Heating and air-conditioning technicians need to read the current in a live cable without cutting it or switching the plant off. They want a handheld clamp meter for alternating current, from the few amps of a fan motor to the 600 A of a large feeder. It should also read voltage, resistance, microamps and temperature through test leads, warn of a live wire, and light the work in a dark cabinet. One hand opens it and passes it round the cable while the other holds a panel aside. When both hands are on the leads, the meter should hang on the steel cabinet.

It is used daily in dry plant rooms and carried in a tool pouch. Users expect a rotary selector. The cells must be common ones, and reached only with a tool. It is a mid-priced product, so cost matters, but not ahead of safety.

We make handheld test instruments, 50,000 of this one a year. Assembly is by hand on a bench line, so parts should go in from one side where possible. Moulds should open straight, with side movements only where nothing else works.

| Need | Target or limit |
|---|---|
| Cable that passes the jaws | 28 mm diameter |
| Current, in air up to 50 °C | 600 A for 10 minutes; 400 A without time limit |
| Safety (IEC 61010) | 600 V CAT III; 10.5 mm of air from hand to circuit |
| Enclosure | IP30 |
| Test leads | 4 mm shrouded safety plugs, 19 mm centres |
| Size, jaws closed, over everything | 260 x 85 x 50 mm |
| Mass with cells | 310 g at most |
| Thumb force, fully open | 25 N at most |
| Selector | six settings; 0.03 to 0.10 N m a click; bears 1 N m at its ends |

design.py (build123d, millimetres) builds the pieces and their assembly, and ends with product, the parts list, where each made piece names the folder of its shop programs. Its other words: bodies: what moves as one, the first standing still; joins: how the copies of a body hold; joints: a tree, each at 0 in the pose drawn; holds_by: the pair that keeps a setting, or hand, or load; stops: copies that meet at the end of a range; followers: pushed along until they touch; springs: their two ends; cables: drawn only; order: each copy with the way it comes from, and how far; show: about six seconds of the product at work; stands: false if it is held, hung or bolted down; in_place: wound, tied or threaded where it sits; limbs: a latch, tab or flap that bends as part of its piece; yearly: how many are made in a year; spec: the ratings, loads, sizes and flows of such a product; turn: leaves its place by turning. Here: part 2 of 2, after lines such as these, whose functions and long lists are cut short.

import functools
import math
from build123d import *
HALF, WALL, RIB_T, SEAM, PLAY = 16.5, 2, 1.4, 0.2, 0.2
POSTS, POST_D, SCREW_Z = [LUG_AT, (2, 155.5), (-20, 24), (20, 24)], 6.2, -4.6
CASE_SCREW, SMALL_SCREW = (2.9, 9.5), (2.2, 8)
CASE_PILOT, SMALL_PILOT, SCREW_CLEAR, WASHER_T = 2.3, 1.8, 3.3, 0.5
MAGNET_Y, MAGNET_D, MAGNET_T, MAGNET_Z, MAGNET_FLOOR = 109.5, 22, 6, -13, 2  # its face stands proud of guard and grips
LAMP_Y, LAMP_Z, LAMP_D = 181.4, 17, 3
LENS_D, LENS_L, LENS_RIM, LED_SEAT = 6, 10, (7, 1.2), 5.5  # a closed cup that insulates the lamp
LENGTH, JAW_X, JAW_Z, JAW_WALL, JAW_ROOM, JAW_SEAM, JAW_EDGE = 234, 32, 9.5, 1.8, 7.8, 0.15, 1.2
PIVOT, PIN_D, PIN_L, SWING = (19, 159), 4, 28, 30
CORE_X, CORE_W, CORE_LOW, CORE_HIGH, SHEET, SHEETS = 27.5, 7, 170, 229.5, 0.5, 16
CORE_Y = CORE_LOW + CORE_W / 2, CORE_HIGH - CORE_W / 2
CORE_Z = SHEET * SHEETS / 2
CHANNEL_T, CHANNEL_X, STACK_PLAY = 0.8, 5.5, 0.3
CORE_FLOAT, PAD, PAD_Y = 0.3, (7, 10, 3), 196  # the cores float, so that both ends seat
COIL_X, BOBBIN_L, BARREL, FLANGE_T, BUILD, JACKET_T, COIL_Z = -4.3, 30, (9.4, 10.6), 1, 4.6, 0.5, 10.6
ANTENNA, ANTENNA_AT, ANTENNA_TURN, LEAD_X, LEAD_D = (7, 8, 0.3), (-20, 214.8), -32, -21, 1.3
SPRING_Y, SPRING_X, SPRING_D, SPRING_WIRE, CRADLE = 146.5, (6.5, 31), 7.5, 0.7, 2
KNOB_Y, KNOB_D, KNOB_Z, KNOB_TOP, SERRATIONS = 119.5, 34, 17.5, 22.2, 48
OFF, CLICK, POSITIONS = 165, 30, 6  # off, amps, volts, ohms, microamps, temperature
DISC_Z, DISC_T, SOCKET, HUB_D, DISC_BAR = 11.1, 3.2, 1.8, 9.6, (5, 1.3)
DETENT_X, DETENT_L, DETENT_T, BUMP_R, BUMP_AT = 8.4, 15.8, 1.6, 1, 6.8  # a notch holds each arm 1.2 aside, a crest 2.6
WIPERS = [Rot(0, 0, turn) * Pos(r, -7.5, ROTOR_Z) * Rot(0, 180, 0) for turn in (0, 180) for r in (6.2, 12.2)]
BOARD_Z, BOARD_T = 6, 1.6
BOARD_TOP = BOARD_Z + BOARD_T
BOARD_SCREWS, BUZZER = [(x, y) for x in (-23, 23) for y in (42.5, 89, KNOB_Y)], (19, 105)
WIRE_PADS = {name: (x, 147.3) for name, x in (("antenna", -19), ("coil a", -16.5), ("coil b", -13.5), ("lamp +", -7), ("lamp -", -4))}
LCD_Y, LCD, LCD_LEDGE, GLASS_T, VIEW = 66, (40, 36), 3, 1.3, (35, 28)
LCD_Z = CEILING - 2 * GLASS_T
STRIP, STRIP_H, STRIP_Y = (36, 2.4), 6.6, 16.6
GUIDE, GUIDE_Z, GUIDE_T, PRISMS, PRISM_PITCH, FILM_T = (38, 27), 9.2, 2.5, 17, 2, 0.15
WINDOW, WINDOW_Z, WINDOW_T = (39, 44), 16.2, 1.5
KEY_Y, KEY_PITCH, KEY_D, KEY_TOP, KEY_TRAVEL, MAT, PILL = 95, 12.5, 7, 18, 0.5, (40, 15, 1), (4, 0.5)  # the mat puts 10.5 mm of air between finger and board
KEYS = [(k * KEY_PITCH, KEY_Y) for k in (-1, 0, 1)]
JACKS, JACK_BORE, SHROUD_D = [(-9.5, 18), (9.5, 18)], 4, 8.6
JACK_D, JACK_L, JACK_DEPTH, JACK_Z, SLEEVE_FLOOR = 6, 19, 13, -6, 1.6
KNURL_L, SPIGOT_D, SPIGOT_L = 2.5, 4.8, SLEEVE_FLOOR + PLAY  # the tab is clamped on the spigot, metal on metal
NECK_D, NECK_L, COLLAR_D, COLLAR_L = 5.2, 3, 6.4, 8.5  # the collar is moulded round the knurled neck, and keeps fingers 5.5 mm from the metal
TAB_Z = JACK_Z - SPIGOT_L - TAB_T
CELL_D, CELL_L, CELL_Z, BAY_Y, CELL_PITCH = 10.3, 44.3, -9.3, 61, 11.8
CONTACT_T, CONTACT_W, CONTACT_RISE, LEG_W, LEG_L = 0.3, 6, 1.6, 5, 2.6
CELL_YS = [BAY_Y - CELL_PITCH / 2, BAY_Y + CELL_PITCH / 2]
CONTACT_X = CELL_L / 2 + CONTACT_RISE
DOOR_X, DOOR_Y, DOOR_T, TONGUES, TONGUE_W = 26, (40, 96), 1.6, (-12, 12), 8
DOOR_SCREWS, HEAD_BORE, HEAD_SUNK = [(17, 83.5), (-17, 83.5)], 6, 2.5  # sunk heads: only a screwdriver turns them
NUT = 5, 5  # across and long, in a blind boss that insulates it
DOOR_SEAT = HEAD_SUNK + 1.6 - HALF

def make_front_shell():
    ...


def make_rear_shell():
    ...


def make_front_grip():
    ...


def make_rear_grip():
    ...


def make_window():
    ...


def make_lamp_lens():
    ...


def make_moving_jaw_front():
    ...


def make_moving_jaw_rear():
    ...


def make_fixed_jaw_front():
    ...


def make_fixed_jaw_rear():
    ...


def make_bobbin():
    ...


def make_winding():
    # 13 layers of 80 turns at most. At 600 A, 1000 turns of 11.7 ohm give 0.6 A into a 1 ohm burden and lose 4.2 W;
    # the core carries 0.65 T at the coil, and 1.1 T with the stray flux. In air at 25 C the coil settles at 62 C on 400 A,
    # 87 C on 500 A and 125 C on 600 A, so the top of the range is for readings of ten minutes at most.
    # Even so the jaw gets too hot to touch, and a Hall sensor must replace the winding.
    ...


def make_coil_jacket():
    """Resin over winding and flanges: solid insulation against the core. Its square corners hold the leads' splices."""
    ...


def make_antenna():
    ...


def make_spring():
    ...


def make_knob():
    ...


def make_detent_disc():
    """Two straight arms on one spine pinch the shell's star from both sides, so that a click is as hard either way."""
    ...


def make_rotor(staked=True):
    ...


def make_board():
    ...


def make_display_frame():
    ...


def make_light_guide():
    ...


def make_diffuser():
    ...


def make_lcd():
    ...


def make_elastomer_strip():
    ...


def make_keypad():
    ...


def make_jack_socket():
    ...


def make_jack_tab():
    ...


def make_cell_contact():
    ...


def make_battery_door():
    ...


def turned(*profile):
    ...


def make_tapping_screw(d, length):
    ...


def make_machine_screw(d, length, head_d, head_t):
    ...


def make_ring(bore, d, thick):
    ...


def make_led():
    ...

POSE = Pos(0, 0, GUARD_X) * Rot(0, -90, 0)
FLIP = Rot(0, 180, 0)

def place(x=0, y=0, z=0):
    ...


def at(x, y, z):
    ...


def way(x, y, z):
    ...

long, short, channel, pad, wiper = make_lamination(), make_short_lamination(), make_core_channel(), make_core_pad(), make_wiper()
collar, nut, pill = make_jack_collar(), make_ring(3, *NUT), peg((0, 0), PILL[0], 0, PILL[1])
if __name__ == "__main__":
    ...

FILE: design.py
    socket, tab, contact, strip = make_jack_socket(), make_jack_tab(), make_cell_contact(), make_elastomer_strip()
    case_screw, small_screw = make_tapping_screw(*CASE_SCREW), make_tapping_screw(*SMALL_SCREW)
    jack_screw, jack_washer = make_machine_screw(3, 6, 5.6, 2.4), make_ring(3.2, 7, WASHER_T)
    cell = turned((4.75, 0), (CELL_D / 2, 0.5), (CELL_D / 2, 42.6), (4.75, 43.1), (1.85, 43.1), (1.85, CELL_L))

    pin = turned((1.6, 0), (PIN_D / 2, 0.4), (PIN_D / 2, PIN_L - 0.4), (1.6, PIN_L))
    hands, knob, along_x = (POSE, POSE * FLIP), place(0, KNOB_Y), Rot(0, 90, 0)
    assembly = Compound(children=[
        POSE * make_front_shell(),  # Front shell-1
        POSE * make_rear_shell(),  # Rear shell-1
        POSE * make_front_grip(),  # Front grip-1
        POSE * make_rear_grip(),  # Rear grip-1
        place(0, LCD_Y, WINDOW_Z) * make_window(),  # Window-1
        POSE * make_moving_jaw_front(),  # Moving jaw front-1
        POSE * make_moving_jaw_rear(),  # Moving jaw rear-1
        POSE * make_fixed_jaw_front(),  # Fixed jaw front-1
        POSE * make_fixed_jaw_rear(),  # Fixed jaw rear-1
        *[POSE * FLIP * Pos(0, 0, k * SHEET - CORE_Z) * long for k in range(SHEETS)],  # Lamination
        *[place(z=k * SHEET - CORE_Z) * short for k in range(SHEETS)],  # Short lamination
        *[hand * channel for hand in hands],  # Core channel
        *[hand * Pos(CORE_X + CHANNEL_T, PAD_Y) * along_x * pad for hand in hands],  # Core pad
        place(COIL_X, CORE_Y[0]) * make_bobbin(),  # Bobbin-1
        place(COIL_X, CORE_Y[0]) * make_winding(),  # Winding-1
        place(COIL_X, CORE_Y[0]) * make_coil_jacket(),  # Coil jacket-1
        place(*ANTENNA_AT, -JAW_ROOM) * Rot(0, 0, ANTENNA_TURN) * make_antenna(),  # Antenna-1
        place(*PIVOT, -PIN_L / 2) * pin,  # Pivot pin-1
        place(SPRING_X[0], SPRING_Y) * along_x * make_spring(),  # Return spring-1
        knob * make_knob(),  # Knob-1
        knob * make_detent_disc(),  # Detent disc-1
        knob * Pos(0, 0, DISC_Z) * FLIP * small_screw,  # Knob screw-1
        knob * make_rotor(),  # Rotor-1
        *[knob * spot * wiper for spot in WIPERS],  # Wiper
        place(z=BOARD_Z) * make_board(),  # Board-1
        *[place(x, y, BOARD_Z) * FLIP * small_screw for x, y in BOARD_SCREWS],  # Board screw
        place(0, LCD_Y) * make_display_frame(),  # Display frame-1
        place(0, LCD_Y) * make_light_guide(),  # Light guide-1
        place(0, LCD_Y, GUIDE_Z + GUIDE_T) * make_diffuser(),  # Diffuser-1
        place(0, LCD_Y, LCD_Z) * make_lcd(),  # LCD-1
        *[place(0, LCD_Y + s * STRIP_Y, BOARD_TOP) * strip for s in (-1, 1)],  # Elastomer strip
        place(0, KEY_Y, BOARD_TOP) * make_keypad(),  # Keypad-1
        *[place(x, y, BOARD_TOP + KEY_TRAVEL) * pill for x, y in KEYS],  # Key pill
        place(0, LAMP_Y, LAMP_Z) * Rot(-90, 0, 0) * make_lamp_lens(),  # Lamp lens-1
        place(0, LAMP_Y - LED_SEAT, LAMP_Z) * Rot(-90, 0, 0) * make_led(),  # Work light-1
        *[place(x, y, JACK_Z - SPIGOT_L) * socket for x, y in JACKS],  # Jack socket
        *[place(x, y, JACK_Z - SPIGOT_L + JACK_L - NECK_L) * collar for x, y in JACKS],  # Jack collar
        *[place(x, y, TAB_Z) * tab for x, y in JACKS],  # Jack tab
        *[place(x, y, TAB_Z - WASHER_T) * jack_washer for x, y in JACKS],  # Jack washer
        *[place(x, y, TAB_Z - WASHER_T) * FLIP * jack_screw for x, y in JACKS],  # Jack screw

        *[place(0, y, BOARD_Z + LEG_L) * Rot(0, 0, turn) * Pos(0, -CONTACT_X) * Rot(-90, 0, 0) * contact for y in CELL_YS for turn in (-90, 90)],  # Cell contact
        *[place(0, y, CELL_Z) * Rot(0, turn, 0) * Pos(0, 0, -CELL_L / 2) * cell for y, turn in zip(CELL_YS, (90, -90))],  # Cell
        POSE * make_battery_door(),  # Battery door-1
        *[place(x, y, DOOR_SEAT) * nut for x, y in DOOR_SCREWS],  # Door nut
        *[place(x, y, HEAD_SUNK - HALF) * FLIP * jack_screw for x, y in DOOR_SCREWS],  # Door screw
        place(0, MAGNET_Y, MAGNET_Z - MAGNET_T) * make_ring(4, MAGNET_D, MAGNET_T),  # Magnet-1
        place(0, MAGNET_Y, MAGNET_Z + MAGNET_FLOOR) * make_ring(4.3, 9, 0.8),  # Magnet washer-1
        place(0, MAGNET_Y, MAGNET_Z + MAGNET_FLOOR + 0.8) * make_machine_screw(4, 8, 8, 3.1),  # Magnet screw-1
        *[place(x, y, SCREW_Z) * FLIP * case_screw for x, y in POSTS],  # Case screw
    ])

DARK, BLUE, CASE = "#37383c plastic", "#24459c plastic", "PC-ABS V0"

MADE = {
    "Front shell": (CASE, DARK), "Rear shell": (CASE, DARK), "Battery door": (CASE, DARK),
    "Front grip": ("TPE", "#2c4d9a rubber"), "Rear grip": ("TPE", "#2c4d9a rubber"),
    **{f"{jaw} jaw {half}": ("PC V0", BLUE) for jaw in ("Moving", "Fixed") for half in ("front", "rear")},  # they bear the coil's heat
    **dict.fromkeys(("Lamination", "Short lamination"), ("electrical steel M400-50A", "steel")),
    "Core channel": ("rubber EPDM", "grey rubber"), "Core pad": ("foam", "black foam"),
    "Bobbin": ("PBT-GF30 V0", "black plastic"), "Antenna": ("brass C260", "tin"), "Return spring": ("spring steel", "blackened steel"),
    "Knob": ("ABS", "#2e2f32 plastic"), "Detent disc": ("acetal (POM)", "white plastic"), "Rotor": (CASE, "white plastic"),
    "Wiper": ("phosphor bronze", "gold"), "Board": ("FR4", "green plastic"), "Window": ("PC", "clear"),
    "Display frame": ("ABS", "white plastic"), "Light guide": ("acrylic", "clear"), "Keypad": ("silicone", "dark grey rubber"),
    "Jack socket": ("brass C360", "nickel"), "Jack tab": ("brass C260", "tin"), "Cell contact": ("spring steel", "nickel"),
    "Jack collar": ("PA6 V0", "black plastic"), "Lamp lens": ("PC", "clear"), "Diffuser": ("PET", "white plastic"),
}
PIECES = {name: {"folder": name.lower().replace(" ", "_"), "material": material, "finish": finish} for name, (material, finish) in MADE.items()}
PIECES["Rotor"]["set"] = PIECES["Wiper"]["flexible"] = PIECES["Cell contact"]["flexible"] = True
PIECES["Detent disc"]["flexible"] = True
PIECES["Jack socket"]["threads"] = [{"male": False, "d": 3, "pitch": 0.5, "from": [0, 0, 0], "to": [0, 0, JACK_L - JACK_DEPTH]}]
PIECES |= {name: {"bought": "TAPPING %gx%g" % SMALL_SCREW} for name in ("Knob screw", "Board screw")}
PIECES |= {
    "Case screw": {"bought": "TAPPING %gx%g" % CASE_SCREW}, "Jack screw": {"bought": "ISO7045 M3x6"}, "Jack washer": {"bought": "DIN137 M3"},
    "Magnet screw": {"bought": "ISO7045 M4x8"}, "Magnet washer": {"bought": "ISO7089 M4"}, "Work light": {"bought": "LED 3", "finish": "clear"},
    "Pivot pin": {"bought": f"ISO2338 {PIN_D}x{PIN_L}"}, "Cell": {"bought": "CELL AAA"}, "Door screw": {"bought": "ISO7045 M3x6"},
    "Door nut": {"bought": "knurled press-in nut M3, %g x %g" % NUT, "material": "brass C360", "finish": "nickel", "grams": 0.5,
                 "threads": [{"male": False, "d": 3, "pitch": 0.5, "from": [0, 0, 0], "to": [0, 0, NUT[1]]}]},
    "Magnet": {"bought": f"rubber-coated pot magnet {MAGNET_D} x {MAGNET_T}, M4, pull 37 N, shear 17 N", "material": "steel", "finish": "black rubber",
               "grams": 9, "threads": [{"male": False, "d": 4, "pitch": 0.7, "from": [0, 0, 0], "to": [0, 0, MAGNET_T]}]},
    "Winding": {"bought": "enamelled copper wire 0.315 mm, grade 1, class 180, 1000 turns", "material": "copper", "finish": "copper", "grams": 36.5},
    "Coil jacket": {"bought": "epoxy potting resin, class 155", "material": "epoxy", "finish": "black plastic", "grams": 2},
    "Key pill": {"bought": "conductive carbon pill %g x %g" % PILL, "material": "silicone", "finish": "black rubber", "grams": 0.01},
    "LCD": {"bought": "LCD glass 40 x 36, 4 commons x 12 segments, 3 V", "material": "glass", "finish": "#a9b5a0 plastic", "grams": 8.6},
    "Elastomer strip": {"bought": "elastomeric connector %g x %g x %g" % (*STRIP, STRIP_H), "material": "silicone", "finish": "pink rubber", "grams": 0.7},
}


def copies(name, last, first=1):
    return [f"{name}-{k}" for k in range(first, last + 1)]


def put(names, direction=None, travel=30):
    names = [names] if isinstance(names, str) else names
    return {"put": names, "from": way(*direction), "travel": travel} if direction else {"put": names}


def wire(colour, d, *points):
    """A lead through points (x, y, z), each heading as the chord between its neighbours."""
    chords = [Vector(b) - Vector(a) for a, b in zip(points[:1] + points, points[1:] + points[-1:])]
    return {"d": d, "finish": f"{colour} plastic", "through": [["case", at(*p), way(*c.normalized())] for p, c in zip(points, chords)]}


def to_pad(name):
    """All leads are soldered on the board's back, which lies open until the case is shut."""
    x, y = WIRE_PADS[name]
    return (x, y + 1.5, BOARD_Z - 3.5), (x, y, BOARD_Z)


AHEAD, BEHIND = (0, 0, 1), (0, 0, -1)
STACKS = copies("Short lamination", SHEETS), copies("Lamination", SHEETS)
TURN = CLICK * (POSITIONS - 1)
DOOR_EDGE, DOOR_TILT = {"at": at(0, DOOR_Y[0], -HALF), "axis": way(-1, 0, 0)}, 20
product = {
    "name": "Clamp meter",
    "yearly": 50000,
    "pieces": PIECES,
    "bodies": {
        "case": ["Front shell-1"],
        "jaw": ["Moving jaw front-1", "Moving jaw rear-1", "Core channel-1", "Core pad-1", *STACKS[0]],
        "selector": ["Knob-1", "Detent disc-1", "Knob screw-1", "Rotor-1", *copies("Wiper", 4)],
    },
    "joins": [
        ["Front grip-1", "Front shell-1", "overmould"], ["Rear grip-1", "Rear shell-1", "overmould"],
        ["Moving jaw front-1", "Moving jaw rear-1", "weld"], ["Fixed jaw front-1", "Fixed jaw rear-1", "weld"],  # by ultrasound
        ["Window-1", "Front shell-1", "glue"], ["Lamp lens-1", "Front shell-1", "glue"], ["Work light-1", "Lamp lens-1", "glue"],
        ["Antenna-1", "Fixed jaw rear-1", "glue"], ["Winding-1", "Bobbin-1", "linked"], ["Coil jacket-1", "Winding-1", "glue"],
        ["Light guide-1", "Display frame-1", "glue"], ["Diffuser-1", "Light guide-1", "glue"],  # taped, along one edge
        ["Pivot pin-1", "Fixed jaw front-1", "press"], ["Pivot pin-1", "Fixed jaw rear-1", "press"],
        *[[name, "Keypad-1", "overmould"] for name in copies("Key pill", len(KEYS))],
        *[[f"Jack collar-{k}", f"Jack socket-{k}", "overmould"] for k in (1, 2)],
        ["Magnet screw-1", "Magnet-1", "glue"],  # thread locker
        *[[f"Core pad-{k}", f"Core channel-{k}", "glue"] for k in (1, 2)],
        *[[a, b, "glue"] for stack in STACKS for a, b in zip(stack, stack[1:])],
        *[[name, "Front shell-1", "press"] for name in copies("Jack socket", 2)],
        *[[name, "Rear shell-1", "press"] for name in copies("Door nut", 2)],
        *[["Rotor-1", name, "stake"] for name in copies("Wiper", 4)],
        *[[name, "Board-1", "solder"] for name in copies("Cell contact", 4) + copies("Jack tab", 2)],
    ],
    "joints": [
        {"name": "open", "type": "hinge", "on": "case", "moves": "jaw", "at": at(*PIVOT, 0), "axis": way(*BEHIND), "range": [0, SWING]},
        {"name": "select", "type": "hinge", "on": "case", "moves": "selector", "at": at(0, KNOB_Y, HALF), "axis": way(*BEHIND),
         "range": [0, TURN], "holds_by": ["Detent disc-1", "Front shell-1"]},
    ],
    "stops": [
        {"joint": "open", "at": 0, "between": [STACKS[0][0], STACKS[1][-1]]},
        {"joint": "open", "at": SWING, "between": ["Moving jaw rear-1", "Rear shell-1"]},
        *[{"joint": "select", "at": end, "between": ["Knob-1", "Front shell-1"]} for end in (0, TURN)],
    ],
    "limbs": [{"name": name, "of": "Detent disc-1", "box": sorted([[s * (HUB_D / 2 + 0.1), -20, DISC_Z - 1], [s * 12, 3, HALF]]),
               "at": at(s * HUB_D / 2, KNOB_Y - DETENT_L, DISC_Z + DISC_T / 2), "axis": way(0, 0, -s), "range": [0, 10]}
              for name, s in (("detent a", 1), ("detent b", -1))],
    "followers": [{"joint": name, "between": [name, "Front shell-1"], "toward": -1} for name in ("detent a", "detent b")],
    "springs": [{"copy": "Return spring-1", "from": ["case", at(SPRING_X[0], SPRING_Y, 0)], "to": ["jaw", at(SPRING_X[1], SPRING_Y, 0)]}],
    "cables": [  # the jaw's three leads are 3 kV wire
        *[wire(colour, LEAD_D, (COIL_X - BOBBIN_L / 2, 164.8, s * 9), (x, 165.2, s * 5), (x, 164.3, s * 0.5), (x, 161, 0), (x, 155, 0), *to_pad(name))
          for colour, name, s, x in (("red", "coil a", 1, LEAD_X), ("black", "coil b", -1, LEAD_X + LEAD_D))],
        wire("white", LEAD_D, (*ANTENNA_AT, ANTENNA[2] - JAW_ROOM), (-22.4, 210, -6.4), (-24, 203, -6.4), (-24, 189, -6.4), (-24, 176, -6),
             (-22.5, 168, -4), (LEAD_X - LEAD_D, 164.5, -0.5), (LEAD_X - LEAD_D, 161, 0), (LEAD_X - LEAD_D, 155, 0), *to_pad("antenna")),
        *[wire(colour, 0.7, (s * 1.2, LAMP_Y - LED_SEAT - 4, LAMP_Z), (s - 1, 167.5, 15), (s - 3, 162, 13.2), (s - 4, 155, 12), (s - 4.5, 151.5, 6), *to_pad(name))
          for colour, name, s in (("red", "lamp +", -1), ("black", "lamp -", 1))],
    ],
    "order": [
        {"group": "moving core", "steps": [put(STACKS[0][0]), *[put(name, AHEAD) for name in STACKS[0][1:]],
                                           put("Core channel-1", AHEAD), put("Core pad-1", (1, 0, 0))]},
        {"group": "coil", "steps": [put("Bobbin-1"), {"put": ["Winding-1"], "in_place": "wound"}, {"put": ["Coil jacket-1"], "in_place": "poured"}]},
        {"group": "fixed core", "steps": [put(STACKS[1][0]), *[put(name, BEHIND) for name in STACKS[1][1:]], put("@coil", (1, 0, 0), 40),
                                          put("Core channel-2", BEHIND), put("Core pad-2", (-1, 0, 0))]},
        {"group": "moving jaw", "steps": [put("Moving jaw rear-1"), put("@moving core", AHEAD), put("Moving jaw front-1", AHEAD),
                                          put("Return spring-1", (-1, 0, 0))]},
        {"group": "jaws", "steps": [put("Fixed jaw rear-1"), put("Antenna-1", AHEAD), put("@fixed core", AHEAD), put("Fixed jaw front-1", AHEAD),
                                    put("@moving jaw", (1, 0, 0), 40), put("Pivot pin-1", AHEAD)]},
        {"group": "rotor", "steps": [put(copies("Wiper", 4)), put("Rotor-1", AHEAD)]},
        {"group": "keys", "steps": [put(copies("Key pill", len(KEYS))), put("Keypad-1", AHEAD)]},
        {"group": "lamp", "steps": [put("Lamp lens-1"), put("Work light-1", (0, -1, 0))]},
        {"group": "backlight", "steps": [put("Display frame-1"), put("Light guide-1", AHEAD), put("Diffuser-1", AHEAD)]},
        *[{"group": f"jack {k}", "steps": [put(f"Jack socket-{k}"), put(f"Jack collar-{k}", AHEAD)]} for k in (1, 2)],
        {"group": "board", "steps": [put("Board-1"), put(copies("Cell contact", 4), BEHIND), put(copies("Jack tab", 2), BEHIND)]},
        {"group": "back", "steps": [put("Rear shell-1"), {"put": ["Rear grip-1"], "in_place": "poured"},
                                    put(copies("Door nut", 2), BEHIND), put("Magnet-1", BEHIND),
                                    put("Magnet washer-1", AHEAD), put("Magnet screw-1", AHEAD)]},
        put("Front shell-1"), {"put": ["Front grip-1"], "in_place": "poured"}, put("Window-1", AHEAD), put("@jack 1", AHEAD), put("@jack 2", AHEAD),
        put("@lamp", (0, 1, 0)), put("Knob-1", AHEAD),
        # from here the front shell lies on its face, and all is laid in from above
        put("Detent disc-1", BEHIND), put("Knob screw-1", BEHIND), put("@rotor", BEHIND), put("@keys", BEHIND),
        put("LCD-1", BEHIND), put("@backlight", BEHIND), put(copies("Elastomer strip", 2), BEHIND),
        put("@board", BEHIND), put(copies("Board screw", len(BOARD_SCREWS)), BEHIND), put(copies("Jack washer", 2), BEHIND),
        put(copies("Jack screw", 2), BEHIND), put("@jaws", BEHIND), put("@back", BEHIND, 40), put(copies("Case screw", 4), BEHIND),
        put(copies("Cell", 2), BEHIND),
        {"put": ["Battery door-1"], "turn": {**DOOR_EDGE, "angle": DOOR_TILT}, "path": [way(0, 1.5, -0.5), way(0, 0, -20)]},
        put(copies("Door screw", 2), BEHIND),
    ],
    "show": [{"move": {"select": CLICK}, "seconds": 0.8}, {"light": True, "seconds": 0.6}, {"move": {"open": SWING}, "seconds": 1.2},
             {"move": {"open": 0}, "seconds": 1}, {"move": {"select": TURN}, "seconds": 1.4}, {"move": {"select": 0}, "seconds": 1}],
    "stands": False,  # in use it is held in the hand, or hangs by its magnet
    "spec": {"size": [None, LENGTH, None], "volts": 3, "ip": 30,  # volts of the cells; the jacks take 600 V
             "loads": [{"joint": "select", "newton_metres": 1}]},
}
